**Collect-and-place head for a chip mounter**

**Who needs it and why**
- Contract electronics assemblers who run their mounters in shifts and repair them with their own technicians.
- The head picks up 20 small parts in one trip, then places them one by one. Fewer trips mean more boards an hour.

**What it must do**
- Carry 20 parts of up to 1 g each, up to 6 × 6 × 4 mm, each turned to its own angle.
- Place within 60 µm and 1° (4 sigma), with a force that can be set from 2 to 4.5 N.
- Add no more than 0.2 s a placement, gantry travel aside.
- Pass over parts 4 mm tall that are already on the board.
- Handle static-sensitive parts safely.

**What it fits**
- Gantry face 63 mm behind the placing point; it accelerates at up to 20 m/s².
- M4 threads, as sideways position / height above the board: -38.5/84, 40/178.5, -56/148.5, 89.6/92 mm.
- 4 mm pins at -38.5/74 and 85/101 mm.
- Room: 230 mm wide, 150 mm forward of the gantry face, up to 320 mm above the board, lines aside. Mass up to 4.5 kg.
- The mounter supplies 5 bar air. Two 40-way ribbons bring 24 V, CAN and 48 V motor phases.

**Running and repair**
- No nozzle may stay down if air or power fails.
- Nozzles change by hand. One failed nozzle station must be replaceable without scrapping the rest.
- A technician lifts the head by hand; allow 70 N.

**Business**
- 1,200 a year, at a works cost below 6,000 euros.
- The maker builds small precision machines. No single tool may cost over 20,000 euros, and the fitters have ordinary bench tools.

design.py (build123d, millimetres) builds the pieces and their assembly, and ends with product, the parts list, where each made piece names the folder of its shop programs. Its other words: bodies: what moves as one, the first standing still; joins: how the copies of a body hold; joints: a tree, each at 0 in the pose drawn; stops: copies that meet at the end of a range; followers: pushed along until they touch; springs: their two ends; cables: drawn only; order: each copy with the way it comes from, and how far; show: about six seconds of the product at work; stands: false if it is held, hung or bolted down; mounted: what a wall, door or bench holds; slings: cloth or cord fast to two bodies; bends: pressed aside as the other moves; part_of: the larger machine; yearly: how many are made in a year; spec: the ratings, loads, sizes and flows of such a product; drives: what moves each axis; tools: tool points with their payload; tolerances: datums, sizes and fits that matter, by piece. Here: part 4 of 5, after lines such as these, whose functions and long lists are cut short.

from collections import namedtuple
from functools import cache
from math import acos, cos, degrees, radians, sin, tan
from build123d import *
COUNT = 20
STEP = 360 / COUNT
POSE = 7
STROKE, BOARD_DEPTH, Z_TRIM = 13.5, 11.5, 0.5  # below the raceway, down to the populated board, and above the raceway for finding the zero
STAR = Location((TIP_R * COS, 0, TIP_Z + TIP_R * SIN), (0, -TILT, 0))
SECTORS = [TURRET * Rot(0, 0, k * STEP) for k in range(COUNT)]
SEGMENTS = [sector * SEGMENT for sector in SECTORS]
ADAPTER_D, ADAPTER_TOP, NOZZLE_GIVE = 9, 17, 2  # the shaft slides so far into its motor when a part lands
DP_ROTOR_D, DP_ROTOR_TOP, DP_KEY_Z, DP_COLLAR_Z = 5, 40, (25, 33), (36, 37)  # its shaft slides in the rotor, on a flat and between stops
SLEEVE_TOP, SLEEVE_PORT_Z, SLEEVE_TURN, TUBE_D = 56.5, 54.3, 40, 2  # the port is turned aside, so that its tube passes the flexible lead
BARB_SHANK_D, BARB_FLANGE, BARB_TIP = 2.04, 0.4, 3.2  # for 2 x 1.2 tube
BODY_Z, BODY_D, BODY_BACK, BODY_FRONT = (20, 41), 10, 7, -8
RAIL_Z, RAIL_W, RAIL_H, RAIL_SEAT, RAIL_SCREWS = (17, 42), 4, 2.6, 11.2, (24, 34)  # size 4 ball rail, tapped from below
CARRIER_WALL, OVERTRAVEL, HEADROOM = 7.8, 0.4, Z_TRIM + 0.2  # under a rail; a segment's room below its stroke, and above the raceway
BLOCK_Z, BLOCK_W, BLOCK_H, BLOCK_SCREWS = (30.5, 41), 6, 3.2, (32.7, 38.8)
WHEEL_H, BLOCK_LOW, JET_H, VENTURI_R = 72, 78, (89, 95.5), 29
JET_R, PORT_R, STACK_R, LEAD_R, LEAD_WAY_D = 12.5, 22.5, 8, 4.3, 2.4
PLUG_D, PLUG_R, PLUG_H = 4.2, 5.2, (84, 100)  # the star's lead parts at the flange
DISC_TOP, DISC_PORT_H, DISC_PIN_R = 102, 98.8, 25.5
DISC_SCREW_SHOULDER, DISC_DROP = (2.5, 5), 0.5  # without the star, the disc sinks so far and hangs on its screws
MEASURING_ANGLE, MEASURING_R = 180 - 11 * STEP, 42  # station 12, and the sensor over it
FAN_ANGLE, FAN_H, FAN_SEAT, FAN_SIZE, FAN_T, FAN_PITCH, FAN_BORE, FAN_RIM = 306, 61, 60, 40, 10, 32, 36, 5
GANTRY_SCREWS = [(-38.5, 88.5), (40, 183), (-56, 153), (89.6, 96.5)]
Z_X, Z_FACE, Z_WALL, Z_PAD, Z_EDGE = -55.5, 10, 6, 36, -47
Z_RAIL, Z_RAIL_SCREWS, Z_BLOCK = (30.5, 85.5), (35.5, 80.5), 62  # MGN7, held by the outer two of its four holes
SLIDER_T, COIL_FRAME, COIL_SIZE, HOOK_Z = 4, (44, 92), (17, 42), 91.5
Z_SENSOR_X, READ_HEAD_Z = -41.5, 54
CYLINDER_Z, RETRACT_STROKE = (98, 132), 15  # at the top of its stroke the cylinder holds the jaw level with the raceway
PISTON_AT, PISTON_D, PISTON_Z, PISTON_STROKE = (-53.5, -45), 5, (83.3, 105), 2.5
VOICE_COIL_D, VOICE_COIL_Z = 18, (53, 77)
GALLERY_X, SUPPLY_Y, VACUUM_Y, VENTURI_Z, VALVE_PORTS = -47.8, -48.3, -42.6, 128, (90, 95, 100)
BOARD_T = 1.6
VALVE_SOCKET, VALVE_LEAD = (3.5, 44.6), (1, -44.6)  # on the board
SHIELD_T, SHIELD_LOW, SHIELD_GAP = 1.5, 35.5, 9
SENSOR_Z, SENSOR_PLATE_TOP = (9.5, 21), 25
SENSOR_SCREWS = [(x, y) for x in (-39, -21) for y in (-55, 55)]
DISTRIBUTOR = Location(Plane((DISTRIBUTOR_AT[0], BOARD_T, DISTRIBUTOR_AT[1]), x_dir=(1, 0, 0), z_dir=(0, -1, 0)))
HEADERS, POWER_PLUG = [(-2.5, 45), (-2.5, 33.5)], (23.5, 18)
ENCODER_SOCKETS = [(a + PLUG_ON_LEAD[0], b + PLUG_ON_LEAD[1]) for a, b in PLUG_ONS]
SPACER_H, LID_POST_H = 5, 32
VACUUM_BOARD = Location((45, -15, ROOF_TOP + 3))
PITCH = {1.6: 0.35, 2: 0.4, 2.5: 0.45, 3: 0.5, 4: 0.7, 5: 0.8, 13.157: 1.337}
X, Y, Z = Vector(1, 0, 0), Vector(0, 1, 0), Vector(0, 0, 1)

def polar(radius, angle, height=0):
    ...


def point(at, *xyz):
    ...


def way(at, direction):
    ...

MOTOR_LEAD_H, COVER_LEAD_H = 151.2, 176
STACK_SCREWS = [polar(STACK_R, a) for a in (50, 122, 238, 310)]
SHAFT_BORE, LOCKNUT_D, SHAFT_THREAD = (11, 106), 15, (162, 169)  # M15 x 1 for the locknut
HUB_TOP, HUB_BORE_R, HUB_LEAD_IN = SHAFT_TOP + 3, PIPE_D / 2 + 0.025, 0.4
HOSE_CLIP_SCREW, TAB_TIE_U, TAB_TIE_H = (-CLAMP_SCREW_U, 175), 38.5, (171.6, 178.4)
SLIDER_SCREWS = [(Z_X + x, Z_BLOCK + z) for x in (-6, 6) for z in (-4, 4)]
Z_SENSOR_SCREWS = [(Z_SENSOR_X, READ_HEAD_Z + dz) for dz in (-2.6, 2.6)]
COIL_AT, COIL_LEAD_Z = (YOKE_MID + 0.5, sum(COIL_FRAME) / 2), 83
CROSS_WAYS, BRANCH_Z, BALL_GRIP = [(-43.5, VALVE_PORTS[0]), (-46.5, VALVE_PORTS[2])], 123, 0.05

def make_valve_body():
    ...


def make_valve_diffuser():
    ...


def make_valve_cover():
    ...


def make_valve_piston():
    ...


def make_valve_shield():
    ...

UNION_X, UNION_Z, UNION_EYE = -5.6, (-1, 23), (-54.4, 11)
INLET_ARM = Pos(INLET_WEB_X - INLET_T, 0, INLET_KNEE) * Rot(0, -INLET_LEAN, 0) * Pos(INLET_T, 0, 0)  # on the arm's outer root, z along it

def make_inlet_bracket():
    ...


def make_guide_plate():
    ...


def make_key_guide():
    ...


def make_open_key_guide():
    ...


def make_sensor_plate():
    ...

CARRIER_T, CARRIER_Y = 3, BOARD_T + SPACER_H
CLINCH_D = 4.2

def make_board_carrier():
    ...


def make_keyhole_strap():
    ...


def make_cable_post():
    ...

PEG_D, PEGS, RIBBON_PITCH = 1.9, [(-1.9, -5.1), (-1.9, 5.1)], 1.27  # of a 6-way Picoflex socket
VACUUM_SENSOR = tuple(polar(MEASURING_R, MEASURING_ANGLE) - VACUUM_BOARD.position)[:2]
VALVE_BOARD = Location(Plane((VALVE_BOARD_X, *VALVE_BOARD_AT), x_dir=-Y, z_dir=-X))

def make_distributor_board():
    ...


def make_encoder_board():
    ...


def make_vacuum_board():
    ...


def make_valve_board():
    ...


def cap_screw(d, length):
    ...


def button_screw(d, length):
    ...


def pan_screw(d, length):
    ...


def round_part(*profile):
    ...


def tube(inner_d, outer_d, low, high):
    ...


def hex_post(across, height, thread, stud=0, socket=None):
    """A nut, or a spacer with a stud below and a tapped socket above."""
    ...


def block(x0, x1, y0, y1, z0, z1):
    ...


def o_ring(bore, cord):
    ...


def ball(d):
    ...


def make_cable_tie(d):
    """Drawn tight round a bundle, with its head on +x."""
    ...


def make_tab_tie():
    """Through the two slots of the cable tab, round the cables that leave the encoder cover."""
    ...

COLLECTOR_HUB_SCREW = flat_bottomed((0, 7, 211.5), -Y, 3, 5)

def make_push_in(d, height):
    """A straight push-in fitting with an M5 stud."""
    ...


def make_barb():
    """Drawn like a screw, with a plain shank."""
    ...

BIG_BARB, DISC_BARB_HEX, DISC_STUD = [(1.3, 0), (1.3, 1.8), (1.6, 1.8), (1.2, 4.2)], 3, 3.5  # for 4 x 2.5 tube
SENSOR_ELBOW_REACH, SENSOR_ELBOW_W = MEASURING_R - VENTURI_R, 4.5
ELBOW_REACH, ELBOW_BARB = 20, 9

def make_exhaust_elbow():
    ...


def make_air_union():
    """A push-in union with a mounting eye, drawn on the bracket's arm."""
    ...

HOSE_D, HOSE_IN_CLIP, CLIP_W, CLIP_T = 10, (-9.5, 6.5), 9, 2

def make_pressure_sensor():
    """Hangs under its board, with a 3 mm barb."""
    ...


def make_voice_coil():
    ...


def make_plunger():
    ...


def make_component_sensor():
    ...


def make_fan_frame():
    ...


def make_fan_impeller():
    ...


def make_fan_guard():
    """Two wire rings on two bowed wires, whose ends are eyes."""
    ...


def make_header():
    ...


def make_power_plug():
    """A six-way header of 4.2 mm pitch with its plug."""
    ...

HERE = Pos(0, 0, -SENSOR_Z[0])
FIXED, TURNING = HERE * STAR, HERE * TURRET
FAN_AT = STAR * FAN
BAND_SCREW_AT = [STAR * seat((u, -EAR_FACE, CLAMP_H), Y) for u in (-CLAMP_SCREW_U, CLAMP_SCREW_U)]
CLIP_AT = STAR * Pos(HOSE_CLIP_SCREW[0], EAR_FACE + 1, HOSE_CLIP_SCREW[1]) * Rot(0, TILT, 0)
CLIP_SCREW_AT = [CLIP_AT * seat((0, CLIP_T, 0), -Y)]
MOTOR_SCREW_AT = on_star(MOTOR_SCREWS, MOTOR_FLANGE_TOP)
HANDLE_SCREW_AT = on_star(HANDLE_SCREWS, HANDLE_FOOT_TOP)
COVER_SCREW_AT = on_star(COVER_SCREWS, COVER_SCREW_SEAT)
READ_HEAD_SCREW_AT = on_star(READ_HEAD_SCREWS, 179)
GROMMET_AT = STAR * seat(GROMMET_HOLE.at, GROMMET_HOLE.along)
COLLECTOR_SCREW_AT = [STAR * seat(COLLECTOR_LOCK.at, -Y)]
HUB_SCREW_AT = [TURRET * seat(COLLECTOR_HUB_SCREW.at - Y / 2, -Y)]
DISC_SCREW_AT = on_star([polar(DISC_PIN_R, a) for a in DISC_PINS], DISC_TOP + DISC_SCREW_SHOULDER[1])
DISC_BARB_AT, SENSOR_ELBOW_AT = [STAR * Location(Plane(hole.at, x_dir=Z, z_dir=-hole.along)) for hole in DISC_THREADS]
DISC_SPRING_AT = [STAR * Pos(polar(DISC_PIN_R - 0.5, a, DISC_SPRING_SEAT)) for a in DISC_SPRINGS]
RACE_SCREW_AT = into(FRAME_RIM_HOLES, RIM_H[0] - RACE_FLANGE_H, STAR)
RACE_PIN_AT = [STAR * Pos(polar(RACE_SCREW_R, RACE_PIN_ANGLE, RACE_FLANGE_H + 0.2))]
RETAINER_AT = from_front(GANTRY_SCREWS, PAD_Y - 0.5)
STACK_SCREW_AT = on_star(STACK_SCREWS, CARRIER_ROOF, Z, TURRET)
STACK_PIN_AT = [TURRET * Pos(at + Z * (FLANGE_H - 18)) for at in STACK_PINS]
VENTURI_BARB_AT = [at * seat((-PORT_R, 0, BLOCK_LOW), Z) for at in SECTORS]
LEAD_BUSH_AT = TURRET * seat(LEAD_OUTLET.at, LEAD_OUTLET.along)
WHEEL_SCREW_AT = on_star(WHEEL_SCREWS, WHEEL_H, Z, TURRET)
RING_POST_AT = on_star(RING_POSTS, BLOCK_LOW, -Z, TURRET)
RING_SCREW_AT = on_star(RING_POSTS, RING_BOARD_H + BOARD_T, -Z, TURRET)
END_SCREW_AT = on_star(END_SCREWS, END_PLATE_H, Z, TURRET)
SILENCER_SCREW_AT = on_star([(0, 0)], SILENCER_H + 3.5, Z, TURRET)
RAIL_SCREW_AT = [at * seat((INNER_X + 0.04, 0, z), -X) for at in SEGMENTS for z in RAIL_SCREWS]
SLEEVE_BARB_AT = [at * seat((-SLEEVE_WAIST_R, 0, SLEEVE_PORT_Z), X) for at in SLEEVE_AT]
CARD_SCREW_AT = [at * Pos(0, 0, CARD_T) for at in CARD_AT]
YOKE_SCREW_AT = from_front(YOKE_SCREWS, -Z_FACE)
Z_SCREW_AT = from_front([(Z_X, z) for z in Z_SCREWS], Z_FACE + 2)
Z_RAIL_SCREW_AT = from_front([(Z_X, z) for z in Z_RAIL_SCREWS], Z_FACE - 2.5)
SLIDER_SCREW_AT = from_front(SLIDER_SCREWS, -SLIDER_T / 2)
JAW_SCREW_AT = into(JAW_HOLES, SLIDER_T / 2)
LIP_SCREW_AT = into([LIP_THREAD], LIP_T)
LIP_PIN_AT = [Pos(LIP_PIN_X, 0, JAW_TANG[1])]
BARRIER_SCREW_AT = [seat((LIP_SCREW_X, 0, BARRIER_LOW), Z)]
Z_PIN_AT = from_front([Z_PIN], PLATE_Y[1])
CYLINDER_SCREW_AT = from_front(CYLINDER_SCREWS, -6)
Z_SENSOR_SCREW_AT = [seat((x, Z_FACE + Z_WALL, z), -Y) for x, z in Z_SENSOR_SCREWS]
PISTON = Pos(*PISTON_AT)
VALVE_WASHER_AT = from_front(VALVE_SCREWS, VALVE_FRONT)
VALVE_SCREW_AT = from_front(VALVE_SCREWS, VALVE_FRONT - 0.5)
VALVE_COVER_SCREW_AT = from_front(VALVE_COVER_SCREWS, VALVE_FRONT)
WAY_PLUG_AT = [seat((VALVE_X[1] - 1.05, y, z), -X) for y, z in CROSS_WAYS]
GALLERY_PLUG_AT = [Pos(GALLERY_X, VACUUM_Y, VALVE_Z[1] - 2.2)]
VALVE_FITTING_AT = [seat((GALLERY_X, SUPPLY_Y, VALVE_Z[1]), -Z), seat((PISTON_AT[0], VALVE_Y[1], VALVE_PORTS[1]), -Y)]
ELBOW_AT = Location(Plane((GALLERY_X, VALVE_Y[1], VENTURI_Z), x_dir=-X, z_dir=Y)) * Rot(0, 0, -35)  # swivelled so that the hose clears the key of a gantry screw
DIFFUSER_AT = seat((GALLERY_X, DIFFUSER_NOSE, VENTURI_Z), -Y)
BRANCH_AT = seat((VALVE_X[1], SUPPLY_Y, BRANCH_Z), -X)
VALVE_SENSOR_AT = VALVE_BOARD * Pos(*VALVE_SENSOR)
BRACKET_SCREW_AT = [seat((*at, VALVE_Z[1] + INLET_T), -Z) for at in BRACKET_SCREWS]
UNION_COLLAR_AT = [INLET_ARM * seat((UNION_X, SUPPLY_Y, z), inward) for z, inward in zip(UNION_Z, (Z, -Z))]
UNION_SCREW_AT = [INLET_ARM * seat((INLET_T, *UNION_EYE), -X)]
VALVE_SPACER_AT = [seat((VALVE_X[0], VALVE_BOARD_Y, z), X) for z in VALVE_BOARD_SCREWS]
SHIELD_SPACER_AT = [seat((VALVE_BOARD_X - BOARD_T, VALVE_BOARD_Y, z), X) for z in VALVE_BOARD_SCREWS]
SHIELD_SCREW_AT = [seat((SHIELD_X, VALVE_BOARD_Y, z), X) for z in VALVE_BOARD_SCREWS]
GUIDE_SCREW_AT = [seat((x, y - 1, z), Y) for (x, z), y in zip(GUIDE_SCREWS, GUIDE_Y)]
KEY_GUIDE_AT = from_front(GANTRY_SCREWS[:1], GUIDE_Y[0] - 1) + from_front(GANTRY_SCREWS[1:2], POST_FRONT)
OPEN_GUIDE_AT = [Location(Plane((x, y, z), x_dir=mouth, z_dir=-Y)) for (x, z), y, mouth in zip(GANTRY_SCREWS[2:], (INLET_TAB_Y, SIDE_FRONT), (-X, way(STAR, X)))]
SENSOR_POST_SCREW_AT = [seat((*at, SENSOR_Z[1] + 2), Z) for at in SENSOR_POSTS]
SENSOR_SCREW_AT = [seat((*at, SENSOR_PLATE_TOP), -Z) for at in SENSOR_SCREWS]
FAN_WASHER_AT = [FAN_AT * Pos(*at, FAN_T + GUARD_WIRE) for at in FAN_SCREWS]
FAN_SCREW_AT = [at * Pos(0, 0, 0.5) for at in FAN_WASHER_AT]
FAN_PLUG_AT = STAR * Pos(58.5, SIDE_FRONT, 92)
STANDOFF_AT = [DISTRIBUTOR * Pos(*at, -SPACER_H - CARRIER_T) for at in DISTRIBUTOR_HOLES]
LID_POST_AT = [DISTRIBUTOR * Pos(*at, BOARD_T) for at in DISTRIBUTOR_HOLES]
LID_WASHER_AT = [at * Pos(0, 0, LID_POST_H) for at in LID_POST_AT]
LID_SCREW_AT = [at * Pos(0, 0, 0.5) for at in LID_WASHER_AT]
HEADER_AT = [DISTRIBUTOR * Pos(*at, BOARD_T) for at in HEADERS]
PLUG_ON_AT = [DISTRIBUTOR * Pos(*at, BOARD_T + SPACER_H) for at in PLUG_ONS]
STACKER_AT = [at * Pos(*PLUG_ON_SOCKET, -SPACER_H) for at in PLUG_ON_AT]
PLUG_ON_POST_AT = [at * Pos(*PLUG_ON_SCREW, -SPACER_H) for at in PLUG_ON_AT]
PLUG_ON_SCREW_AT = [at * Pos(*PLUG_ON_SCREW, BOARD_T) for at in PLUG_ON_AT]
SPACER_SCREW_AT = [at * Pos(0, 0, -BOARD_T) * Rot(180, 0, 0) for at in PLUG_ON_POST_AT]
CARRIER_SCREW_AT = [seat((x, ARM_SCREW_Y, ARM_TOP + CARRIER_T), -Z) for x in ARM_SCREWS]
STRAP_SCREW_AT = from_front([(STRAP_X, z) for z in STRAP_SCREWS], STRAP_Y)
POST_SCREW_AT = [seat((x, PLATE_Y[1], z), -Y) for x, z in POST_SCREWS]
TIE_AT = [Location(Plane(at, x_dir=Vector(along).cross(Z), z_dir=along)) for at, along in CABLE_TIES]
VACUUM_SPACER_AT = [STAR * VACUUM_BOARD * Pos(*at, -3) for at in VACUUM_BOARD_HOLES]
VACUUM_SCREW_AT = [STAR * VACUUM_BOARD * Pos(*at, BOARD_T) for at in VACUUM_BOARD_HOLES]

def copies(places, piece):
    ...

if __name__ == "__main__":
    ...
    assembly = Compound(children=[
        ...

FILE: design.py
        *copies(CYLINDER_SCREW_AT, cap_screw(2, 20)),  # Cylinder screw

        HERE * make_valve_body(),  # Valve body-1
        HERE * make_valve_cover(),  # Valve cover-1
        *copies(VALVE_COVER_SCREW_AT, pan_screw(2, 8)),  # Valve cover screw
        HERE * PISTON * make_valve_piston(),  # Valve piston-1
        HERE * PISTON * make_voice_coil(),  # Valve voice coil-1
        HERE * PISTON * make_plunger(),  # Valve plunger-1
        *copies(WAY_PLUG_AT, ball(2)),  # Way plug
        *copies(GALLERY_PLUG_AT, ball(4)),  # Gallery plug
        *copies(VALVE_FITTING_AT, make_push_in(8, 8)),  # Valve fitting
        HERE * BRANCH_AT * make_barb(),  # Branch nipple-1
        HERE * DIFFUSER_AT * make_valve_diffuser(),  # Valve diffuser-1
        HERE * ELBOW_AT * make_exhaust_elbow(),  # Exhaust elbow-1
        HERE * VALVE_BOARD * make_valve_board(),  # Valve board-1
        HERE * VALVE_BOARD * Pos(*VALVE_SOCKET) * block(-6, 6, -2.3, 2.3, -12, 0),  # Valve socket-1
        HERE * VALVE_SENSOR_AT * make_pressure_sensor(),  # Valve pressure sensor-1
        HERE * VALVE_SENSOR_AT * Pos(0, 0, -3.6) * o_ring(3, 1),  # Sensor seal-1
        *copies(VALVE_SPACER_AT, tube(2.7, 5, 0, 3)),  # Valve board spacer
        *copies(SHIELD_SPACER_AT, tube(2.7, 5, 0, SHIELD_GAP)),  # Shield spacer
        HERE * make_valve_shield(),  # Valve shield-1
        *copies(SHIELD_SCREW_AT, button_screw(2.5, 20)),  # Shield screw
        HERE * make_inlet_bracket(),  # Inlet bracket-1
        *copies(BRACKET_SCREW_AT, button_screw(2.5, 6)),  # Bracket screw
        HERE * INLET_ARM * make_air_union(),  # Air union-1
        *copies(UNION_COLLAR_AT, round_part((3.05, -4), (4.2, -4), (4.2, -3), (3.8, -3), (3.8, 0.8), (5, 0.8), (5, 2.4, 0.6), (3.05, 2.4))),  # Union collar
        *copies(UNION_SCREW_AT, button_screw(2.5, 8)),  # Union screw
        *copies(VALVE_WASHER_AT, tube(3.2, 7, 0, 0.5)),  # Valve washer
        *copies(VALVE_SCREW_AT, cap_screw(3, 30)),  # Valve screw

        HERE * make_sensor_plate(),  # Sensor plate-1
        *copies(SENSOR_POST_SCREW_AT, button_screw(3, 8)),  # Sensor plate screw
        HERE * make_component_sensor(),  # Component sensor-1

        *copies(SENSOR_SCREW_AT, cap_screw(3, 8)),  # Sensor screw
        HERE * make_guide_plate(),  # Guide plate-1
        *copies(GUIDE_SCREW_AT, pan_screw(2, 5)),  # Guide plate screw
        *copies(KEY_GUIDE_AT, make_key_guide()),  # Key guide
        *copies(OPEN_GUIDE_AT, make_open_key_guide()),  # Open key guide

        HERE * FAN_AT * make_fan_frame(),  # Fan-1
        HERE * FAN_AT * make_fan_impeller(),  # Fan impeller-1
        HERE * FAN_AT * Pos(0, 0, FAN_T) * make_fan_guard(),  # Fan guard-1
        *copies(FAN_WASHER_AT, tube(3.2, 7, 0, 0.5)),  # Fan washer
        *copies(FAN_SCREW_AT, cap_screw(3, 16)),  # Fan screw
        HERE * FAN_PLUG_AT * block(-3, 3, -5, 0, 0, 15),  # Fan plug-1

        HERE * make_board_carrier(),  # Board carrier-1
        *copies(CARRIER_SCREW_AT, cap_screw(3, 8)),  # Carrier screw
        *copies(STANDOFF_AT, tube(3, CLINCH_D, 0, SPACER_H + CARRIER_T)),  # Board standoff
        HERE * DISTRIBUTOR * make_distributor_board(),  # Distributor board-1
        *copies(LID_POST_AT, hex_post(5, LID_POST_H, 3, 6, 7)),  # Lid post
        *copies(LID_WASHER_AT, tube(3.2, 7, 0, 0.5)),  # Lid washer
        *copies(LID_SCREW_AT, cap_screw(3, 6)),  # Lid screw
        *copies(HEADER_AT, make_header()),  # Ribbon header
        HERE * DISTRIBUTOR * Pos(*POWER_PLUG, BOARD_T) * make_power_plug(),  # Motor plug-1
        *copies(STACKER_AT, block(-4.5, 4.5, -2, 2, 0, SPACER_H)),  # Board connector
        *copies(PLUG_ON_POST_AT, hex_post(4, SPACER_H, 2)),  # Encoder board spacer
        *copies(PLUG_ON_AT, make_encoder_board()),  # Encoder board
        *copies(PLUG_ON_SCREW_AT, cap_screw(2, 4)),  # Encoder board screw
        *copies(SPACER_SCREW_AT, cap_screw(2, 4)),  # Spacer screw
        FIXED * VACUUM_BOARD * make_vacuum_board(),  # Vacuum sensor board-1
        FIXED * VACUUM_BOARD * Pos(*VACUUM_SENSOR) * make_pressure_sensor(),  # Vacuum sensor-1
        *copies(VACUUM_SPACER_AT, tube(2.2, 4, 0, 3)),  # Vacuum board spacer
        *copies(VACUUM_SCREW_AT, cap_screw(2, 10)),  # Vacuum board screw
        HERE * make_keyhole_strap(),  # Keyhole strap-1
        *copies(STRAP_SCREW_AT, button_screw(3, 6)),  # Strap screw
        HERE * make_cable_post(),  # Cable post-1
        *copies(POST_SCREW_AT, cap_screw(3, 12)),  # Cable post screw
        *copies(TIE_AT[:2], make_cable_tie(8)),  # Loom tie
        HERE * TIE_AT[2] * make_cable_tie(6),  # Cable tie-1
        FIXED * make_tab_tie(),  # Tab tie-1
    ])


# ================================================================ Product
def made(name, material, finish, **more):
    return name, {"folder": name.lower().replace(" ", "_"), "material": material, "finish": finish, **more}


def bought(name, what, finish=None, material=None, grams=None, **more):
    return name, {"bought": what, **{key: value for key, value in (("finish", finish), ("material", material), ("grams", grams)) if value}, **more}


def thread(male, d, start, end, pitch=None):
    return {"male": male, "d": d, "pitch": pitch or PITCH[d], "from": list(start), "to": list(end)}


def named(name, count, first=1):
    return [f"{name}-{k}" for k in range(first, first + count)]


def put(name, direction, travel):
    return {"put": [name] if isinstance(name, str) else name, "from": [round(v, 5) for v in direction], "travel": travel}


def fit(name, places, travel, axis=Z):
    """Steps for all copies of a piece, each along an axis of its own; those that come the same way go in together."""
    steps = {}
    for copy, at in zip(named(name, len(places)), places):
        steps.setdefault(tuple(round(v, 5) for v in way(at, axis)), []).append(copy)
    return [put(names, direction, travel) for direction, names in steps.items()]


def group(name, steps, direction, travel):
    return [{"group": name, "steps": steps}, put("@" + name, direction, travel)]


def screws(*sizes):
    return [bought(name, size, "stainless steel") for size, *names in sizes for name in names]


ALUMINIUM, STAINLESS, SPRING_STRIP, ACETAL, STEEL = "aluminium 6061-T6", "stainless steel 304", "stainless spring steel 301", "acetal (POM)", "steel"
ANODISED, BLACK, BLUE, GREEN, YELLOW = "#2c3b47 anodised aluminium", "#1f2327 plastic", "#1272d0 plastic", "#17683f plastic", "#e4e22a plastic"
# Segment guides, nozzle motors, Z coil, voice coil and component sensor are built to order by their makers, and have no catalogue's sizes
SEGMENT_GUIDE = "miniature profile rail guide, size 4, rail 25 long with carriage"
Z_GUIDE = "profile rail guide MGN7, rail 55 long with carriage MGN7C"
NOZZLE_MOTOR = "DC servo motor 8 x 30 with bearings, keyed hollow shaft that slides 2 mm, and encoder with index, 24 V 0.06 A"
STAR_MOTOR = "frameless brushless servo motor 52 x 30, 48 V, 0.8 N m"
COLLECTOR = "through-bore slip ring 25 x 31 with brass hub and anti-rotation slot, 4 ways, 24 V 3 A"
STAR_PLUG, BARB = "round blind-mate connector pair 4.2, 4 ways, 3 A, with leads", "hose barb with plain 2 mm shank, for 2 x 1.2 tube"
CYLINDER = "spring-return pneumatic cylinder, bore 6, stroke 15, with 24 V solenoid valve"
VOICE_COIL = "voice coil actuator 18 x 24 with position sensor and T-slot coupling, 24 V, 2.5 N, stroke 5"
AXIAL_FAN = "axial fan with brushless motor, 40 x 40 x 10, 24 V 1 W"
INLET, UNION = "push-in fitting G1/4 for 10 mm tube, with hexagon socket and face seal", "push-in union for 6 and 4 mm tube, with mounting eye"

PIECES = dict([
    made("Main frame", "aluminium A356", "cast aluminium"), made("Handle", "aluminium A356", "cast aluminium"),
    made("Motor housing", ALUMINIUM, ANODISED), made("Bearing shield", ALUMINIUM, "aluminium"), made("Encoder cover", ALUMINIUM, ANODISED), made("Coupler cover", ALUMINIUM, ANODISED),
    made("Star shaft", "alloy steel 42CrMo4", STEEL, threads=[thread(True, LOCKNUT_D, (0, 0, SHAFT_THREAD[0]), (0, 0, SHAFT_THREAD[1]), 1)]),
    made("Air pipe", "stainless steel 420", "stainless steel"), made("Encoder hub", ALUMINIUM, "aluminium"),
    made("Clamp band", STAINLESS, "stainless steel"), made("Cable tab", SPRING_STRIP, "stainless steel"), made("Hose tab", SPRING_STRIP, "stainless steel"),
    made("Distributor disc", ACETAL, "white plastic"), made("Disc spring", STAINLESS, "stainless steel"), made("Raceway", "stainless steel 420", "stainless steel"),
    made("Jet plate", ALUMINIUM, "dark grey aluminium"), made("Venturi block", ALUMINIUM, "aluminium"), made("Star carrier", "aluminium 7075-T6", ANODISED),
    made("Plenum gasket", "rubber NBR", "black rubber"), made("Board wheel", ALUMINIUM, "aluminium"), made("End plate", ALUMINIUM, ANODISED),
    made("Segment body", "aluminium 6063-T6", ANODISED), made("Air sleeve", "PPS-GF40", BLACK), made("Nozzle spring", STAINLESS, "stainless steel"),
    # Charge drains from the tip through the nickelled adapter, its silver-filled bond, the shaft and the motor's case to the lead's ground
    made("Nozzle adapter", "aluminium 7075-T6", "#39434b black nickel"), made("Nozzle", "PPS-GF40", "#30363b plastic"),  # in its carbon-loaded, dissipative grade
    made("Z base", ALUMINIUM, "aluminium"), made("Z slider", "aluminium 7075-T6", "aluminium"), made("Z jaw", "alloy steel 42CrMo4", STEEL), made("Jaw lip", "stainless steel 420", "stainless steel"),
    made("Z yoke", "mild steel S235", "nickel"), made("Yoke spacer", "mild steel S235", "nickel"),
    made("Valve body", ALUMINIUM, ANODISED), made("Valve cover", ALUMINIUM, ANODISED), made("Valve piston", "stainless steel 420", "stainless steel"), made("Valve diffuser", "brass C360", "brass"),
    made("Valve shield", STAINLESS, "stainless steel"), made("Inlet bracket", STAINLESS, "stainless steel"), made("Guide plate", STAINLESS, "stainless steel"),
    made("Key guide", "ABS", YELLOW), made("Open key guide", "ABS", YELLOW), made("Sensor plate", ALUMINIUM, "aluminium"),
    made("Board carrier", "aluminium 5052-H32", "aluminium"), made("Keyhole strap", SPRING_STRIP, "stainless steel"), made("Cable post", "aluminium 6063-T6", "#3b3f43 anodised aluminium"),
    *[made(name + " board", "FR4", GREEN) for name in ("Distributor", "Encoder", "Vacuum sensor", "Valve", "Star", "Segment")],

    bought("Star motor stator", STAR_MOTOR, "copper", STEEL, 215), bought("Star motor rotor", STAR_MOTOR, "nickel", STEEL, 85),
    bought("Front bearing inner ring", "BEARING 6003"), bought("Front bearing outer ring", "BEARING 6003"), bought("Rear bearing inner ring", "BEARING 6902"), bought("Rear bearing outer ring", "BEARING 6902"),
    bought("Wave spring", "wave spring washer for a 28 mm bearing, 27.6 x 22 x 0.4, 80 N at 1.5", "blackened steel", STEEL, 0.7, flexible=True),
    bought("Locknut", "self-locking bearing nut M15 x 1", "blackened steel", STEEL, 7, threads=[thread(False, 15, (0, 0, 0), (0, 0, 5), 1)]),
    bought("Star encoder disc", "glass code disc 36 x 17, 5000 lines with index", "clear", "glass", 2), bought("Star encoder read head", "optical incremental encoder read head with 20-fold interpolation, 5 V", BLACK, "PC", 4),
    *[bought(name, f"polyimide sleeve 2.3 x 1.9 x {length}", "#d2691e plastic", "PET") for name, length in (("Lead sleeve", HUB_TOP - PLUG_H[1]), ("Lead bush", 6))],
    bought("Shaft socket", STAR_PLUG, BLACK, "PPS-GF40", 0.2), bought("Star plug", STAR_PLUG, BLACK, "PPS-GF40", 0.2),
    bought("Collector ring rotor", COLLECTOR, "brass", "brass", 6, threads=[thread(False, 3, COLLECTOR_HUB_SCREW.at, COLLECTOR_HUB_SCREW.at - Y * 4.5)]), bought("Collector ring stator", COLLECTOR, BLACK, "PA6", 18),
    bought("Rotary air seal", "rotary lip seal 5 x 11 x 3.5, FKM, 10 bar", "black rubber", "rubber FKM", 0.4), bought("Grommet", "rubber cable grommet 8 x 11 x 3.5", "black rubber", "rubber CR", 0.6),
    bought("Air inlet fitting", INLET, "nickel", "brass", 20, threads=[thread(True, 13.157, (0, 0, 0), (0, 0, -6))]), bought("Air inlet collar", INLET, BLUE, ACETAL, 1),
    bought("Hose clip", "P-clip for 10 mm hose", "#b4bec4 plastic", "PA6", 1), bought("Sensor seal", "ORING 3x1", "black rubber", "rubber NBR"), bought("Nozzle seal", "ORING 2.5x1", "black rubber", "rubber NBR"),
    bought("Silencer", "sintered polyethylene disc silencer 48 x 6", "#d6d8d6 plastic", "HDPE", 5),
    bought("Stack pin", "ISO2338 2x20"), bought("Raceway pin", "ISO2338 2x8"), bought("Z unit pin", "ISO2338 3x12"), bought("Lip pin", "ISO2338 1.5x5"),
    bought("Gantry screw", "ISO4762 M4x35", "stainless steel", hosted=True), bought("Screw retainer", "retaining washer for M4, 7 x 0.8", "white plastic", "PA6", 0.03),
    bought("Disc screw", "shoulder screw 2.5 x 5, M2", "stainless steel", STEEL, 0.4, threads=[thread(True, 2, (0, 0, -DISC_SCREW_SHOULDER[1]), (0, 0, -DISC_SCREW_SHOULDER[1] - 3))]),
    *[bought(name, what + " M3 for 4 x 2.5 tube, with thread seal", "nickel", "brass", grams, threads=[thread(True, 3, (0, 0, 0), (0, 0, -DISC_STUD))])
      for name, what, grams in (("Disc barb", "hose barb", 0.5), ("Sensor elbow", "long barbed elbow", 2.4))],
    *[bought(name, BARB, "stainless steel", STEEL, 0.06) for name in ("Venturi barb", "Sleeve barb", "Branch nipple")],
    bought("Nozzle filter", "mesh filter disc 2.7 x 0.5 with soft rim, 40 um", "white plastic", "TPE", 0.01), bought("Hold-down ring", "ORING 51x2", "#a8442f rubber", "silicone"),
    bought("Star board post", "hexagon spacer M2.5 x 10, male-female", "nickel", "brass", 1.2, threads=[thread(True, 2.5, (0, 0, 0), (0, 0, -5)), thread(False, 2.5, (0, 0, 10), (0, 0, 4))]),
    bought("Segment rail", SEGMENT_GUIDE, "stainless steel", STEEL, 1.8, threads=[thread(False, 1.6, (RAIL_SEAT, 0, z), (RAIL_SEAT - RAIL_H, 0, z)) for z in RAIL_SCREWS]),
    bought("Segment carriage", SEGMENT_GUIDE, "stainless steel", STEEL, 1.2, threads=[thread(False, 1.6, (BODY_BACK, 0, z), (BODY_BACK + 1.55, 0, z)) for z in BLOCK_SCREWS]),
    bought("Follower bearing", "ball bearing stud follower 5 x 2.5, M2", "stainless steel", STEEL, 0.5, threads=[thread(True, 2, (0, 0, 0), (0, 0, -3.2))]),
    *[bought("Nozzle motor" + part, NOZZLE_MOTOR, "stainless steel", STEEL, grams) for part, grams in (("", 4), (" rotor", 1.2), (" shaft", 1.5))],
    bought("Card socket", "card edge socket, 2 x 6 ways, 0.8 mm, 1 A", BLACK, "PA6", 0.2),
    bought("Flexible lead", "high-flex polyimide lead, 7 ways of rolled copper, 6.5 x 0.06, with steel backing", "#d2691e plastic", "PET", 0.4, flexible=True),
    bought("Z rail", Z_GUIDE, "stainless steel", STEEL, 12),
    bought("Z carriage", Z_GUIDE, "stainless steel", STEEL, 10, threads=[thread(False, 2, (x, SLIDER_T / 2, z), (x, SLIDER_T / 2 + 2.5, z)) for x, z in SLIDER_SCREWS]),
    bought("Z motor coil", "ironless linear motor coil 17 x 42 x 4, 3 phases, 48 V, 8 N", "copper", "copper", 15), bought("Z motor magnet", "block magnet NdFeB N48 18 x 14 x 3.5", "nickel", STEEL, 6.6),
    bought("Z scale", "glass linear encoder scale 22 x 5, 20 um", "chrome", "glass", 0.2),
    bought("Z encoder read head", "linear encoder read head, 0.5 um, 5 V", BLACK, "PC", 1.5, threads=[thread(False, 2, (x, Z_FACE, z), (x, Z_FACE - 4.8, z)) for x, z in Z_SENSOR_SCREWS]),
    bought("Z light barrier", "reflex light barrier, 5 V", BLACK, "PC", 0.5),
    bought("Z buffer", "self-adhesive polyurethane buffer 6 x 2", "black rubber", "rubber", 0.1),
    bought("Retract cylinder", CYLINDER, "aluminium", "aluminium", 22), bought("Retract rod", CYLINDER, "stainless steel", STEEL, 2.5),
    bought("Valve voice coil", VOICE_COIL, "#46515b paint", STEEL, 26),
    bought("Valve plunger", VOICE_COIL, "stainless steel", STEEL, 5),
    bought("Way plug", "BALL 2"), bought("Gallery plug", "BALL 4"),
    bought("Valve fitting", "push-in fitting M5 for 4 mm tube", "nickel", "brass", 3, threads=[thread(True, 5, (0, 0, 0), (0, 0, -3.4))]),
    bought("Exhaust elbow", "barbed swivel elbow M5 for 10 x 7 hose", BLACK, "PA6", 2, threads=[thread(True, 5, (0, 0, 0), (0, 0, -3.2))]),
    bought("Valve socket", "keyed Picoflex socket 90814-0006 with plug, 6 ways, 1.27 mm", BLACK, "PA6", 0.7),
    bought("Valve board spacer", "round spacer 5 x 2.7 x 3", "aluminium", "aluminium"), bought("Shield spacer", "round spacer 5 x 2.7 x 9", "aluminium", "aluminium"),
    bought("Air union", UNION, "#33383d plastic", "PA6", 4, threads=[thread(False, 2.5, (0, *UNION_EYE), (-6.5, *UNION_EYE))]), bought("Union collar", UNION, BLUE, ACETAL, 0.2),
    bought("Component sensor", "laser fork light barrier, 70 mm gap, 24 V", "#39434b paint", "aluminium", 85, threads=[thread(False, 3, (*at, SENSOR_Z[1]), (*at, SENSOR_Z[1] - 5)) for at in SENSOR_SCREWS]),
    bought("Fan", AXIAL_FAN, BLACK, "PBT-GF30", 12), bought("Fan impeller", AXIAL_FAN, BLACK, "PBT-GF30", 4), bought("Fan guard", "wire finger guard for 40 mm fan", "chrome", STEEL, 3),
    bought("Fan plug", "3-way wire-to-wire connector with adhesive base", BLACK, "PA6", 1),
    *[bought(name, "cable tie 2.5 x 100, trimmed", BLACK, "PA6", 0.1) for name in ("Loom tie", "Cable tie", "Tab tie")],
    bought("Board standoff", "STANDOFF M3x8"),
    bought("Lid post", "hexagon spacer M3 x 32, male-female", "nickel", "brass", 5.5, threads=[thread(True, 3, (0, 0, 0), (0, 0, -6)), thread(False, 3, (0, 0, LID_POST_H), (0, 0, LID_POST_H - 7))]),
    bought("Ribbon header", "latched box header 2 x 20, 2.54 mm, 2 A a pin", BLACK, "PBT-GF30", 9), bought("Motor plug", "power header with plug, 2 x 3, 4.2 mm, 9 A", "#eee4c4 plastic", "PA6", 5),
    bought("Board connector", "board-to-board connector pair 2 x 5, 1.27 mm, 5 high", BLACK, "PA6", 0.4),
    bought("Vacuum sensor", "pressure sensor XGZP6859D, -100 to 0 kPa, 5 V", BLACK, "PPS-GF40", 0.3), bought("Valve pressure sensor", "pressure sensor XGZP6859D, -100 to 100 kPa, 5 V", BLACK, "PPS-GF40", 0.3),
    bought("Encoder board spacer", "hexagon spacer M2 x 5, female-female", "nickel", "brass", 0.4, threads=[thread(False, 2, (0, 0, 0), (0, 0, SPACER_H))]), bought("Vacuum board spacer", "round spacer 4 x 2.2 x 3", "nickel", "brass"),
    *screws(("ISO4762 M1.6x2.5", "Body screw"), ("ISO4762 M1.6x10", "Rail screw"), ("ISO4762 M2x4", "Encoder board screw", "Spacer screw"), ("ISO4762 M2x5", "Jaw screw", "Collector screw"), ("ISO4762 M2x6", "Z rail screw", "Slider screw", "Lip screw"),
            ("ISO4762 M2x8", "Barrier screw"), ("ISO4762 M2x10", "Z sensor screw", "Vacuum board screw"), ("ISO4762 M2x20", "Read head screw", "Cylinder screw"), ("ISO4762 M2.5x10", "Wheel screw"),
            ("ISO4762 M3x6", "Clip screw", "Lid screw"), ("ISO4762 M3x8", "Band screw", "Sensor screw", "Carrier screw"), ("ISO4762 M3x12", "Cable post screw"), ("ISO4762 M3x16", "Fan screw"),
            ("ISO4762 M3x25", "Yoke screw"), ("ISO4762 M3x30", "Stack screw", "Valve screw"), ("ISO4762 M3x50", "Cover screw"), ("ISO4762 M4x10", "Handle screw", "Motor screw"),
            ("ISO4762 M4x30", "Z unit screw"), ("ISO7380 M2.5x6", "Star board screw", "Bracket screw"), ("ISO7380 M2.5x8", "Raceway screw", "Union screw"), ("ISO7380 M2.5x20", "Shield screw"),
            ("ISO7380 M3x6", "Strap screw", "Silencer screw"), ("ISO7380 M3x8", "Sensor plate screw"), ("ISO7045 M1.6x4", "Segment board screw"), ("ISO7045 M2x5", "Guide plate screw"),
            ("ISO7045 M2x6", "End plate screw"), ("ISO7045 M2x8", "Valve cover screw"), ("ISO4026 M3x4", "Rotor set screw"), ("ISO4032 M3", "Band nut"),
            ("ISO7089 M3", "Valve washer", "Fan washer", "Lid washer")),
])

EACH = range(1, COUNT + 1)
UP, RIGHT = way(STAR, Z), way(STAR, X)

BODIES = {
    "frame": ["Main frame-1"],
    "star": [
        *[name + "-1" for name in ("Star shaft", "Star motor rotor", "Front bearing inner ring", "Rear bearing inner ring", "Locknut", "Air pipe", "Encoder hub", "Star encoder disc", "Collector ring rotor",
                                   "Rotor set screw", "Lead sleeve", "Shaft socket", "Star plug", "Lead bush", "Jet plate", "Plenum gasket", "Venturi block", "Star carrier", "Hold-down ring", "Board wheel",
                                   "Star board", "End plate", "Silencer", "Silencer screw")],
        *named("Stack pin", 2), *named("Stack screw", len(STACK_SCREWS)), *[copy for name in ("Wheel screw", "Star board post", "Star board screw", "End plate screw") for copy in named(name, 4)],
        *named("Rail screw", 2 * COUNT), *[copy for name in ("Segment rail", "Venturi barb", "Card socket", "Segment board", "Segment board screw", "Flexible lead") for copy in named(name, COUNT)]],
    **{f"segment {k}": [*[f"{name}-{k}" for name in ("Segment body", "Segment carriage", "Follower bearing", "Nozzle motor", "Air sleeve", "Sleeve barb")], *named("Body screw", 2, 2 * k - 1)] for k in EACH},
    **{f"nozzle rotor {k}": [f"Nozzle motor rotor-{k}"] for k in EACH},
    **{f"nozzle {k}": [f"{name}-{k}" for name in ("Nozzle motor shaft", "Nozzle spring", "Nozzle adapter", "Nozzle filter", "Nozzle seal", "Nozzle")] for k in EACH},
    "Z slider": ["Z slider-1", "Z carriage-1", "Z motor coil-1", "Z jaw-1", "Lip pin-1", "Jaw lip-1", "Lip screw-1", "Z light barrier-1", "Barrier screw-1", "Z scale-1", *named("Slider screw", 4), *named("Jaw screw", 2)],
    "retract rod": ["Retract rod-1"],
    "valve piston": ["Valve piston-1", "Valve plunger-1"],
    "fan impeller": ["Fan impeller-1"],
}

# Every screw that goes into metal is set with medium thread lock: the gantry shakes the whole head.
JOINS = [
    ["Star motor stator-1", "Motor housing-1", "glue"], ["Star motor rotor-1", "Star shaft-1", "glue"], ["Bearing shield-1", "Motor housing-1", "press"],
    ["Front bearing inner ring-1", "Star shaft-1", "press"], ["Front bearing outer ring-1", "Bearing shield-1", "glue"],
    ["Air pipe-1", "Star shaft-1", "glue"], ["Encoder hub-1", "Star shaft-1", "glue"], ["Star encoder disc-1", "Encoder hub-1", "glue"], ["Lead sleeve-1", "Encoder hub-1", "glue"],
    ["Lead bush-1", "Star carrier-1", "glue"], ["Rotary air seal-1", "Coupler cover-1", "press"], ["Rear bearing inner ring-1", "Star shaft-1", "press"],
    ["Shaft socket-1", "Star shaft-1", "glue"], ["Star plug-1", "Venturi block-1", "glue"], *[[barb, "Venturi block-1", "press"] for barb in named("Venturi barb", COUNT)],
    *[[pin, "Main frame-1", "press"] for pin in ("Raceway pin-1", "Z unit pin-1")], *[[pin, "Star carrier-1", "press"] for pin in named("Stack pin", 2)],
    *[[f"Screw retainer-{k}", f"Gantry screw-{k}", "press"] for k in range(1, len(GANTRY_SCREWS) + 1)],
    *[[f"{a}-{k}", f"{b}-{k}", how] for k in EACH for a, b, how in (("Nozzle motor", "Segment body", "glue"), ("Air sleeve", "Nozzle motor", "glue"), ("Nozzle adapter", "Nozzle motor shaft", "glue"),
                                                                  ("Sleeve barb", "Air sleeve", "glue"), ("Nozzle filter", "Nozzle adapter", "press"), ("Nozzle", "Nozzle seal", "press"),
                                                                  ("Flexible lead", "Segment board", "solder"))],
    # A nozzle only squeezes its O-ring and pulls off by hand, and a flexible lead is also soldered to its motor and bonded to the segment's body
    *[[socket, "Star board-1", "solder"] for socket in named("Card socket", COUNT)],
    ["Lip pin-1", "Z jaw-1", "glue"], ["Z motor coil-1", "Z slider-1", "glue"], ["Z scale-1", "Z slider-1", "glue"], *[[f"Z motor magnet-{k + 1}", f"Z yoke-{k // 4 + 1}", "glue"] for k in range(8)],
    *[[f"Z buffer-{k}", f"Yoke spacer-{k}", "glue"] for k in (1, 2)],
    ["Valve voice coil-1", "Valve body-1", "glue"], *[[plug, "Valve body-1", "press"] for plug in ("Way plug-1", "Way plug-2", "Gallery plug-1", "Branch nipple-1", "Valve diffuser-1")], ["Valve socket-1", "Valve board-1", "solder"],
    ["Vacuum sensor-1", "Vacuum sensor board-1", "solder"], ["Valve pressure sensor-1", "Valve board-1", "solder"],
    ["Key guide-1", "Guide plate-1", "glue"], ["Key guide-2", "Cable post-1", "glue"], ["Open key guide-1", "Inlet bracket-1", "glue"], ["Open key guide-2", "Main frame-1", "glue"],
    ["Fan plug-1", "Main frame-1", "glue"], *[[standoff, "Board carrier-1", "press"] for standoff in named("Board standoff", 4)],
    *[[part, "Distributor board-1", "solder"] for part in ("Ribbon header-1", "Ribbon header-2", "Motor plug-1", "Board connector-1", "Board connector-2")],
    # A board connector is a pair whose upper half is soldered to its encoder board
]


def joint(name, kind, on, moves, at, axis, **more):
    return {"name": name, "type": kind, "on": on, "moves": moves, "at": list(point(HERE, at)), "axis": list(axis), **more}


def station(k):
    """The star's angle that brings a segment to the working station."""
    return -POSE - (k - 1) * STEP


JOINTS = [
    joint("star", "hinge", "frame", "star", STAR.position, UP),
    joint("retract", "slide", "frame", "retract rod", (Z_X, 0, HOOK_Z), Z, range=[-RETRACT_STROKE, 0]),
    joint("Z", "slide", "frame", "Z slider", (Z_X, Z_FACE, Z_BLOCK), Z, range=[-STROKE, Z_TRIM], after={"star": station(1), "retract": -RETRACT_STROKE}),
    *[joint(f"segment {k}", "slide", "star", f"segment {k}", point(at, BODY_BACK, 0, RAIL_SCREWS[1]), way(at, Z), range=[-STROKE - OVERTRAVEL, HEADROOM]) for k, at in zip(EACH, SEGMENTS)],
    *[joint(f"nozzle {k}", "hinge", f"segment {k}", f"nozzle rotor {k}", at.position, way(at, Z)) for k, at in zip(EACH, SEGMENTS)],
    *[joint(f"give {k}", "slide", f"nozzle rotor {k}", f"nozzle {k}", point(at, 0, 0, DP_KEY_Z[0]), way(at, Z), range=[0, NOZZLE_GIVE]) for k, at in zip(EACH, SEGMENTS)],
    joint("valve", "slide", "frame", "valve piston", (*PISTON_AT, VALVE_PORTS[1]), Z, range=[-PISTON_STROKE, PISTON_STROKE]),
    joint("fan", "hinge", "frame", "fan impeller", FAN_AT.position, way(FAN_AT, Z)),
]

DRIVES = [
    {"joint": "star", "by": ["Star motor stator-1", "Star motor rotor-1"], "rated": 0.8, "peak": 2.4, "speed": 900},  # with parts of 1 g on the nozzles it is run at 0.35 N m at most
    {"joint": "Z", "by": ["Z motor magnet-2", "Z motor coil-1"], "rated": 8, "peak": 24, "speed": 1000},  # all eight magnets stand, and the coil moves
    {"joint": "retract", "by": ["Retract cylinder-1", "Retract rod-1"], "rated": 4, "peak": 10, "speed": 300},
    {"joint": "valve", "by": ["Valve voice coil-1", "Valve plunger-1"], "rated": 2.5, "peak": 7, "speed": 1000},
    {"joint": "fan", "by": ["Fan-1", "Fan impeller-1"], "rated": 0.0006, "peak": 0.001, "speed": 36000},
    *[{"joint": f"nozzle {k}", "by": [f"Nozzle motor-{k}", f"Nozzle motor rotor-{k}"], "rated": 0.0006, "peak": 0.0018, "speed": 3600} for k in EACH],
]

STAR_MOTOR_STEPS = [
    {"put": ["Star shaft-1"]}, put("Shaft socket-1", -UP, 9), put(["Front bearing inner ring-1", "Front bearing outer ring-1"], UP, 80), put("Bearing shield-1", UP, 80), put("Star motor rotor-1", UP, 70),
    *group("stator", [{"put": ["Motor housing-1"]}, put("Star motor stator-1", -UP, 45)], UP, 75), put("Wave spring-1", UP, 30),
    put(["Rear bearing inner ring-1", "Rear bearing outer ring-1"], UP, 30), put("Locknut-1", UP, 20), put("Air pipe-1", UP, 92), put("Encoder hub-1", UP, 80), put("Star encoder disc-1", UP, 80), put("Lead sleeve-1", UP, 90),
    {"put": ["Star encoder read head-1"], "path": [list(Y * 1.8), list(UP * 90)]}, *fit("Read head screw", READ_HEAD_SCREW_AT, 25),
    put(["Collector ring rotor-1", "Collector ring stator-1"], UP, 40), *fit("Rotor set screw", HUB_SCREW_AT, 6), put("Encoder cover-1", UP, 90), put("Grommet-1", way(GROMMET_AT, Z), 7),
    *group("coupler cover", [{"put": ["Coupler cover-1"]}, put("Rotary air seal-1", UP, 20), put(["Air inlet fitting-1", "Air inlet collar-1"], UP, 10)], UP, 60),
    *fit("Cover screw", COVER_SCREW_AT, 60), *fit("Collector screw", COLLECTOR_SCREW_AT, 7),
    put("Clamp band-1", -Y, 35), put("Clamp band-2", Y, 35), put("Cable tab-1", RIGHT, 12),
    *group("hose clip", [{"put": ["Hose tab-1"]}, put("Hose clip-1", Y, 10), *fit("Clip screw", CLIP_SCREW_AT, 8), put("Band nut-3", -Y, 5)], -RIGHT, 15),
    *fit("Band screw", BAND_SCREW_AT, 40), put(named("Band nut", 2), Y, 35),
]


def segment_steps(k):
    """A segment is built and tried on the bench, and is changed as a whole."""
    at, screws = SEGMENTS[k - 1], named("Body screw", 2, 2 * k - 1)
    up, out = way(at, Z), way(at, -X)
    return group(f"segment {k}", [
        {"put": [f"Segment rail-{k}", f"Segment carriage-{k}"]}, put(f"Segment body-{k}", out, 5), put(screws, out, 18), put(f"Follower bearing-{k}", out, 5),
        put([f"Nozzle motor{part}-{k}" for part in ("", " rotor", " shaft")], -up, 36), put(f"Air sleeve-{k}", up, 6), put(f"Sleeve barb-{k}", way(SLEEVE_BARB_AT[k - 1], Z), 3),
        put(f"Nozzle spring-{k}", -up, 10), put(f"Nozzle adapter-{k}", -up, 6), put(f"Nozzle filter-{k}", -up, 2), put(f"Nozzle seal-{k}", -up, 4)], out, 20)


STAR_STEPS = [
    {"put": ["Star carrier-1"]}, put("Hold-down ring-1", UP, 45), put("Lead bush-1", way(LEAD_BUSH_AT, Z), 6), *[step for k in EACH for step in segment_steps(k)], *fit("Rail screw", RAIL_SCREW_AT, 11),
    put("End plate-1", -UP, 10), *fit("End plate screw", END_SCREW_AT, 8), *fit("Stack pin", STACK_PIN_AT, 8), *fit("Flexible lead", SEGMENTS, 25, -X),
    *group("venturi", [
        {"put": ["Venturi block-1"]}, *fit("Venturi barb", VENTURI_BARB_AT, 3), put("Star plug-1", UP, 13), put("Board wheel-1", -UP, 10), *fit("Wheel screw", WHEEL_SCREW_AT, 12),
        *fit("Star board post", RING_POST_AT, 20), *group("star board", [{"put": ["Star board-1"]}, put(named("Card socket", COUNT), -UP, 5)], UP, 12), *fit("Star board screw", RING_SCREW_AT, 8),
        put(named("Segment board", COUNT), -UP, 18), *fit("Segment board screw", CARD_SCREW_AT, 6)], UP, 55),
    put("Jet plate-1", UP, 10), put("Plenum gasket-1", UP, 6),
]
Z_STEPS = [
    {"put": ["Z base-1"]}, put(["Z rail-1", "Z carriage-1"], -Y, 10), *fit("Z rail screw", Z_RAIL_SCREW_AT, 8),
    put("Z encoder read head-1", -Y, 10), *fit("Z sensor screw", Z_SENSOR_SCREW_AT, 12),
    *group("rear yoke", [{"put": ["Z yoke-1"]}, put(named("Z motor magnet", 4), -Y, 5)], -Y, 10),
    *[step for k, side in ((1, Z), (2, -Z)) for step in group(f"yoke spacer {k}", [{"put": [f"Yoke spacer-{k}"]}, put(f"Z buffer-{k}", side, 3)], -Y, 15)],
    *group("slider", [{"put": ["Z slider-1"]}, put("Z motor coil-1", -Y, 6), put("Z scale-1", Y, 3), put("Z jaw-1", -Y, 8), *fit("Jaw screw", JAW_SCREW_AT, 7),
                     *fit("Lip pin", LIP_PIN_AT, 8), put("Jaw lip-1", Z, 8), *fit("Lip screw", LIP_SCREW_AT, 8), put("Z light barrier-1", -Z, 5), *fit("Barrier screw", BARRIER_SCREW_AT, 10)], -Y, 15),
    *fit("Slider screw", SLIDER_SCREW_AT, 8), *group("front yoke", [{"put": ["Z yoke-2"]}, put(named("Z motor magnet", 4, 5), Y, 5)], -Y, 10), *fit("Yoke screw", YOKE_SCREW_AT, 28),
    put(["Retract cylinder-1", "Retract rod-1"], -Y, 25), *fit("Cylinder screw", CYLINDER_SCREW_AT, 22),
]
VALVE_STEPS = [
    {"put": ["Valve body-1"]}, *fit("Way plug", WAY_PLUG_AT, 4), *fit("Gallery plug", GALLERY_PLUG_AT, 5), put("Branch nipple-1", X, 3), put("Valve diffuser-1", Y, 12),
    *group("piston", [{"put": ["Valve voice coil-1", "Valve plunger-1"]}, put("Valve piston-1", Y, 6)], -Z, 70), *fit("Valve fitting", VALVE_FITTING_AT, 5), put("Exhaust elbow-1", Y, 5),
    put("Valve cover-1", -Y, 6), *fit("Valve cover screw", VALVE_COVER_SCREW_AT, 10),
    *group("inlet", [{"put": ["Inlet bracket-1"]}, put("Open key guide-1", -Y, 4), put(["Air union-1", *named("Union collar", 2)], way(INLET_ARM, -X), 20), *fit("Union screw", UNION_SCREW_AT, 8)], Z, 15),
    *fit("Bracket screw", BRACKET_SCREW_AT, 8), *fit("Valve board spacer", VALVE_SPACER_AT, 4), *group("valve board", [{"put": ["Valve board-1"]}, put(["Valve socket-1", "Valve pressure sensor-1"], X, 4), put("Sensor seal-1", X, 4)], -X, 15),
    *fit("Shield spacer", SHIELD_SPACER_AT, 4), put("Valve shield-1", -X, 45), *fit("Shield screw", SHIELD_SCREW_AT, 22),
]
DISTRIBUTOR_STEPS = [
    {"put": ["Distributor board-1"]}, put(["Ribbon header-1", "Ribbon header-2", "Motor plug-1", "Board connector-1", "Board connector-2"], -Y, 5), *fit("Encoder board spacer", PLUG_ON_POST_AT, 5),
    *fit("Spacer screw", SPACER_SCREW_AT, 6), *fit("Encoder board", PLUG_ON_AT, 20), *fit("Encoder board screw", PLUG_ON_SCREW_AT, 6),
]

ORDER = [
    {"put": ["Main frame-1"]}, *fit("Raceway pin", RACE_PIN_AT, 8, -Z), *fit("Z unit pin", Z_PIN_AT, 14, -Z),
    {"put": ["Gantry screw-1"], "path": [[0, -37, 0], [-45, 0, 0]]}, put(named("Gantry screw", 3, 2), -Y, 140), *fit("Screw retainer", RETAINER_AT, 13, -Z),
    *group("distributor disc", [{"put": ["Distributor disc-1"]}, put("Disc barb-1", way(DISC_BARB_AT, Z), 5), put("Sensor elbow-1", way(SENSOR_ELBOW_AT, Z), 5), *fit("Disc spring", DISC_SPRING_AT, 6)], -UP, 100),
    *fit("Disc screw", DISC_SCREW_AT, 12), *group("star motor", STAR_MOTOR_STEPS, UP, 90), *fit("Motor screw", MOTOR_SCREW_AT, 12),
    *group("star", STAR_STEPS, -UP, 100), *fit("Stack screw", STACK_SCREW_AT, 95), put("Raceway-1", -UP, 25), *fit("Raceway screw", RACE_SCREW_AT, 10),
    put("Silencer-1", -UP, 8), *fit("Silencer screw", SILENCER_SCREW_AT, 8), *fit("Nozzle", SEGMENTS, 5, -Z),
    *group("Z unit", Z_STEPS, -X, 60), *fit("Z unit screw", Z_SCREW_AT, 32),
    put("Sensor plate-1", -Z, 30), *fit("Sensor plate screw", SENSOR_POST_SCREW_AT, 10), put("Component sensor-1", -Z, 25), *fit("Sensor screw", SENSOR_SCREW_AT, 10),
    *group("guide plate", [{"put": ["Guide plate-1"]}, put("Key guide-1", -Y, 4)], -Y, 20), *fit("Guide plate screw", GUIDE_SCREW_AT, 7),
    *group("valve", VALVE_STEPS, -Y, 50), *fit("Valve washer", VALVE_WASHER_AT, 3), *fit("Valve screw", VALVE_SCREW_AT, 32),
    *fit("Vacuum board spacer", VACUUM_SPACER_AT, 5), *group("vacuum board", [{"put": ["Vacuum sensor board-1"]}, put("Vacuum sensor-1", -UP, 4)], UP, 10),
    *fit("Vacuum board screw", VACUUM_SCREW_AT, 12),
    put("Keyhole strap-1", Z, 30), *fit("Strap screw", STRAP_SCREW_AT, 8),
    *group("cable post", [{"put": ["Cable post-1"]}, put("Key guide-2", -Y, 4)], -Y, 70), *fit("Cable post screw", POST_SCREW_AT, 14),
    *group("board carrier", [{"put": ["Board carrier-1"]}, *fit("Board standoff", STANDOFF_AT, 8, -Z)], Z, 40), *fit("Carrier screw", CARRIER_SCREW_AT, 8),
    *group("distributor", DISTRIBUTOR_STEPS, -Y, 70), *fit("Lid post", LID_POST_AT, 8), *fit("Lid washer", LID_WASHER_AT, 3), *fit("Lid screw", LID_SCREW_AT, 8),
    put(["Fan-1", "Fan impeller-1"], way(FAN_AT, Z), 12), put("Fan guard-1", way(FAN_AT, Z), 5), *fit("Fan washer", FAN_WASHER_AT, 3), *fit("Fan screw", FAN_SCREW_AT, 18),
    put(["Fan plug-1", "Open key guide-2"], -Y, 20), put("Handle-1", UP, 20), *fit("Handle screw", HANDLE_SCREW_AT, 12),
    {"put": [*named("Loom tie", 2), "Cable tie-1", "Tab tie-1"], "in_place": "tied"},
]


def cable(d, finish, leaves, arrives, *stops, on="frame", first=(), last=()):
    """A cable through stops, with the ways in which it leaves and arrives; it lies on one body, but for its first and last stops."""
    points = [point(HERE, Vector(stop)) for stop in stops]
    chords = [b - a for a, b in zip(points, points[1:])]
    ways = [Vector(leaves), *[a * (b.length / a.length) + b * (a.length / b.length) for a, b in zip(chords, chords[1:])], Vector(arrives)]
    holders = [*first, *[on] * (len(points) - len(first) - len(last)), *last]
    return {"d": d, "finish": finish, "through": [[body, [round(v, 2) for v in at], [round(v, 3) for v in to.normalized()]] for body, at, to in zip(holders, points, ways)]}


def ribbon(ways, leaves, arrives, *stops):
    """The conductors of a flat cable; each stop is a point and the direction across the cable."""
    return [cable(1, "#a9a7a8 plastic", leaves, arrives, *[Vector(at) + Vector(across).normalized() * RIBBON_PITCH * (k - (ways - 1) / 2) for at, across in stops]) for k in range(ways)]


def by_star(radius, angle, height, at=STAR):
    return point(at, polar(radius, angle, height))


def behind_motor(radius, *places):
    return [by_star(radius, angle, height) for angle, height in places]


def segment_tube(k):
    """The silicone tube from a venturi to its nozzle's air sleeve; its loop for the stroke lies between two flexible leads."""
    barb, aside = SLEEVE_BARB_AT[k - 1], 180 - STEP / 2
    loop = [by_star(*at, SECTORS[k - 1]) for at in ((PORT_R, 180, BLOCK_LOW - BARB_FLANGE), (PORT_R, 180, BLOCK_LOW - BARB_TIP), (23.3, 178, 71.2), (28.5, 173, 68.3), (37, aside, 68.6),
                                                     (43, aside, 66.8), (46.3, aside, 61.7), (44.7, aside, 56.7), (39.5, aside, 54.3))]
    return cable(TUBE_D, "clear", -UP, way(barb, -Z), *loop, point(barb, 0, 0, BARB_TIP), point(barb, 0, 0, BARB_FLANGE), on="star", last=[f"segment {k}"] * 5)


def socket(a, b, height=6):
    return point(DISTRIBUTOR, a, b, BOARD_T + height)


def cores(d, sleeve_end, bend, *ends):
    """The wires that leave a sleeve for their plug; each end is a colour and a contact."""
    middle = sum((at for colour, at in ends), Vector()) / len(ends)
    return [cable(d, colour + " plastic", X, Y, Vector(sleeve_end) + (at - middle) * (d / 6), Vector(bend) + (at - middle) / 2, at) for colour, at in ends]


def tied(k, forward, down):
    return point(TIE_AT[k], forward, down, 0)


def motor_contacts(side, *colours):
    return [(colour, socket(POWER_PLUG[0] + 2.1 * side, POWER_PLUG[1] + 4.2 * k, 20)) for k, colour in enumerate(colours, -1)]


STAR_SLEEVE_END, Z_SLEEVE_END, FAN_SLEEVE_END = (88, -35, 244), (88, -35, 247.2), (80, -39, 219.7)
VALVE_PLUG = point(VALVE_BOARD, VALVE_SOCKET[0], VALVE_SOCKET[1] + 2.3, -7)
SLEEVED, TUBE = "#363c44 plastic", "black plastic"
OUTWARD = way(STAR, polar(1, 20))
CABLES = [
    # Air: each tube is pushed over a barb, or into a push-in fitting
    cable(HOSE_D, "#252d36 rubber", way(ELBOW_AT, Y), (31, 0, 21), point(ELBOW_AT, 0, ELBOW_BARB, ELBOW_REACH), (-61.5, -9, 147), (-65, 5, 165.5), *[point(CLIP_AT, *HOSE_IN_CLIP, z) for z in (-2, CLIP_W / 2)],
          (-63, 13, 205), (-62.7, 17.5, 224), (-60, 22, 241), (-41, 26, 280), (-25, 25, 301), (3, 21, 326.5), (34, 20, 350)),
    cable(4, TUBE, way(INLET_ARM, -Z), -Z, point(UNION_COLLAR_AT[0], 0, 0, -4), point(VALVE_FITTING_AT[0], 0, 0, 4)),
    cable(4, TUBE, Y, RIGHT, point(VALVE_FITTING_AT[1], 0, 0, 4), (-51.5, -17.5, 96), (-43, -7.5, 101.5), (-33, -1.3, 108.5), point(DISC_BARB_AT, 0, 0, DISC_BARB_HEX + BIG_BARB[-1][1]), point(DISC_BARB_AT, 0, 0, DISC_BARB_HEX)),
    cable(4, "clear", UP, UP, *[by_star(MEASURING_R, MEASURING_ANGLE, h) for h in (DISC_PORT_H + SENSOR_ELBOW_W / 2, VACUUM_BOARD.position.Z - 2.6)]),
    cable(TUBE_D, TUBE, X, -X, point(BRANCH_AT, 0, 0, BARB_FLANGE), point(BRANCH_AT, 0, 0, BARB_TIP), (-36.2, -46.5, BRANCH_Z), (-34.2, -42, BRANCH_Z), (-34.8, -30, BRANCH_Z), (-37, -20, 122.5), (-42, -13.2, 120.7), (Z_X + 4, -11, 119)),
    *[segment_tube(k) for k in EACH],
    # Motors
    cable(4, SLEEVED, OUTWARD, X, by_star(23, 20, MOTOR_LEAD_H), by_star(32, 20, MOTOR_LEAD_H), (27, 13, 197), (33, 8, 216), (42, -5, 234), tied(2, 0, 1), (67, -29, 245), STAR_SLEEVE_END),
    *cores(1.4, STAR_SLEEVE_END, (101.5, -32.5, 241), *motor_contacts(-1, "black", "red", "blue")),
    cable(1.6, SLEEVED, X, X, (COIL_AT[0] + COIL_SIZE[0] / 2, -0.8, COIL_LEAD_Z), (-62.2, -5.6, COIL_LEAD_Z - 0.3), (-61.6, -14, 81), (-63, -23, 85), (-65, -24, 96), (-67, -18.5, 110), (-67, -12, 128), (-59, 3, 144),
          *behind_motor(36, (140, 146), (105, 150), (70, 158), (40, 168)), (26, 9, 221), (39, -4, 238), tied(2, 0, -2.2), (67, -29, 248.2), Z_SLEEVE_END, first=["Z slider"] * 4),
    *cores(0.7, Z_SLEEVE_END, (105.5, -34.5, 244), *motor_contacts(1, "orange", "green", "white")),
    cable(1.6, SLEEVED, -Z, Z, (-57.5, PISTON_AT[1], VOICE_COIL_Z[0]), (-57.7, PISTON_AT[1], 39.5), (-59.5, PISTON_AT[1], 35), (-64, PISTON_AT[1], 33.2), (-68.5, PISTON_AT[1], 35), (-70.1, PISTON_AT[1], 39.5), point(VALVE_BOARD, VALVE_LEAD[0], VALVE_LEAD[1] - 2.5, BOARD_T + 1.6)),
    # Encoders
    cable(2, SLEEVED, RIGHT, Y, *[point(STAR, *at) for at in ((6, 18.5, 177.5), (13, 13.5, 177.5), (15.5, 6, 177.5), (21, -0.5, 177.5), (31, -2, 177.5), (TAB_TIE_U, -2.8, 177))],
          (27, -6.5, 219), (39, -12, 232), (49, -15, 232), (59, -17.5, 231), (67, -17, 234), socket(*ENCODER_SOCKETS[0], 9.6)),
    cable(2, SLEEVED, Z, Y, (Z_SENSOR_X, 6.5, READ_HEAD_Z + 6), (-42, 9, 75), (-44, 20, 92), (-50, 24, 110), (-43, 24, 130), *behind_motor(36, (125, 143), (90, 149), (60, 157), (30, 166)),
          (29, 3, 208), (38, -8, 207), (49, -14, 205.5), (59, -17.5, 205.5), (67, -17, 208.5), socket(*ENCODER_SOCKETS[1], 9.6)),
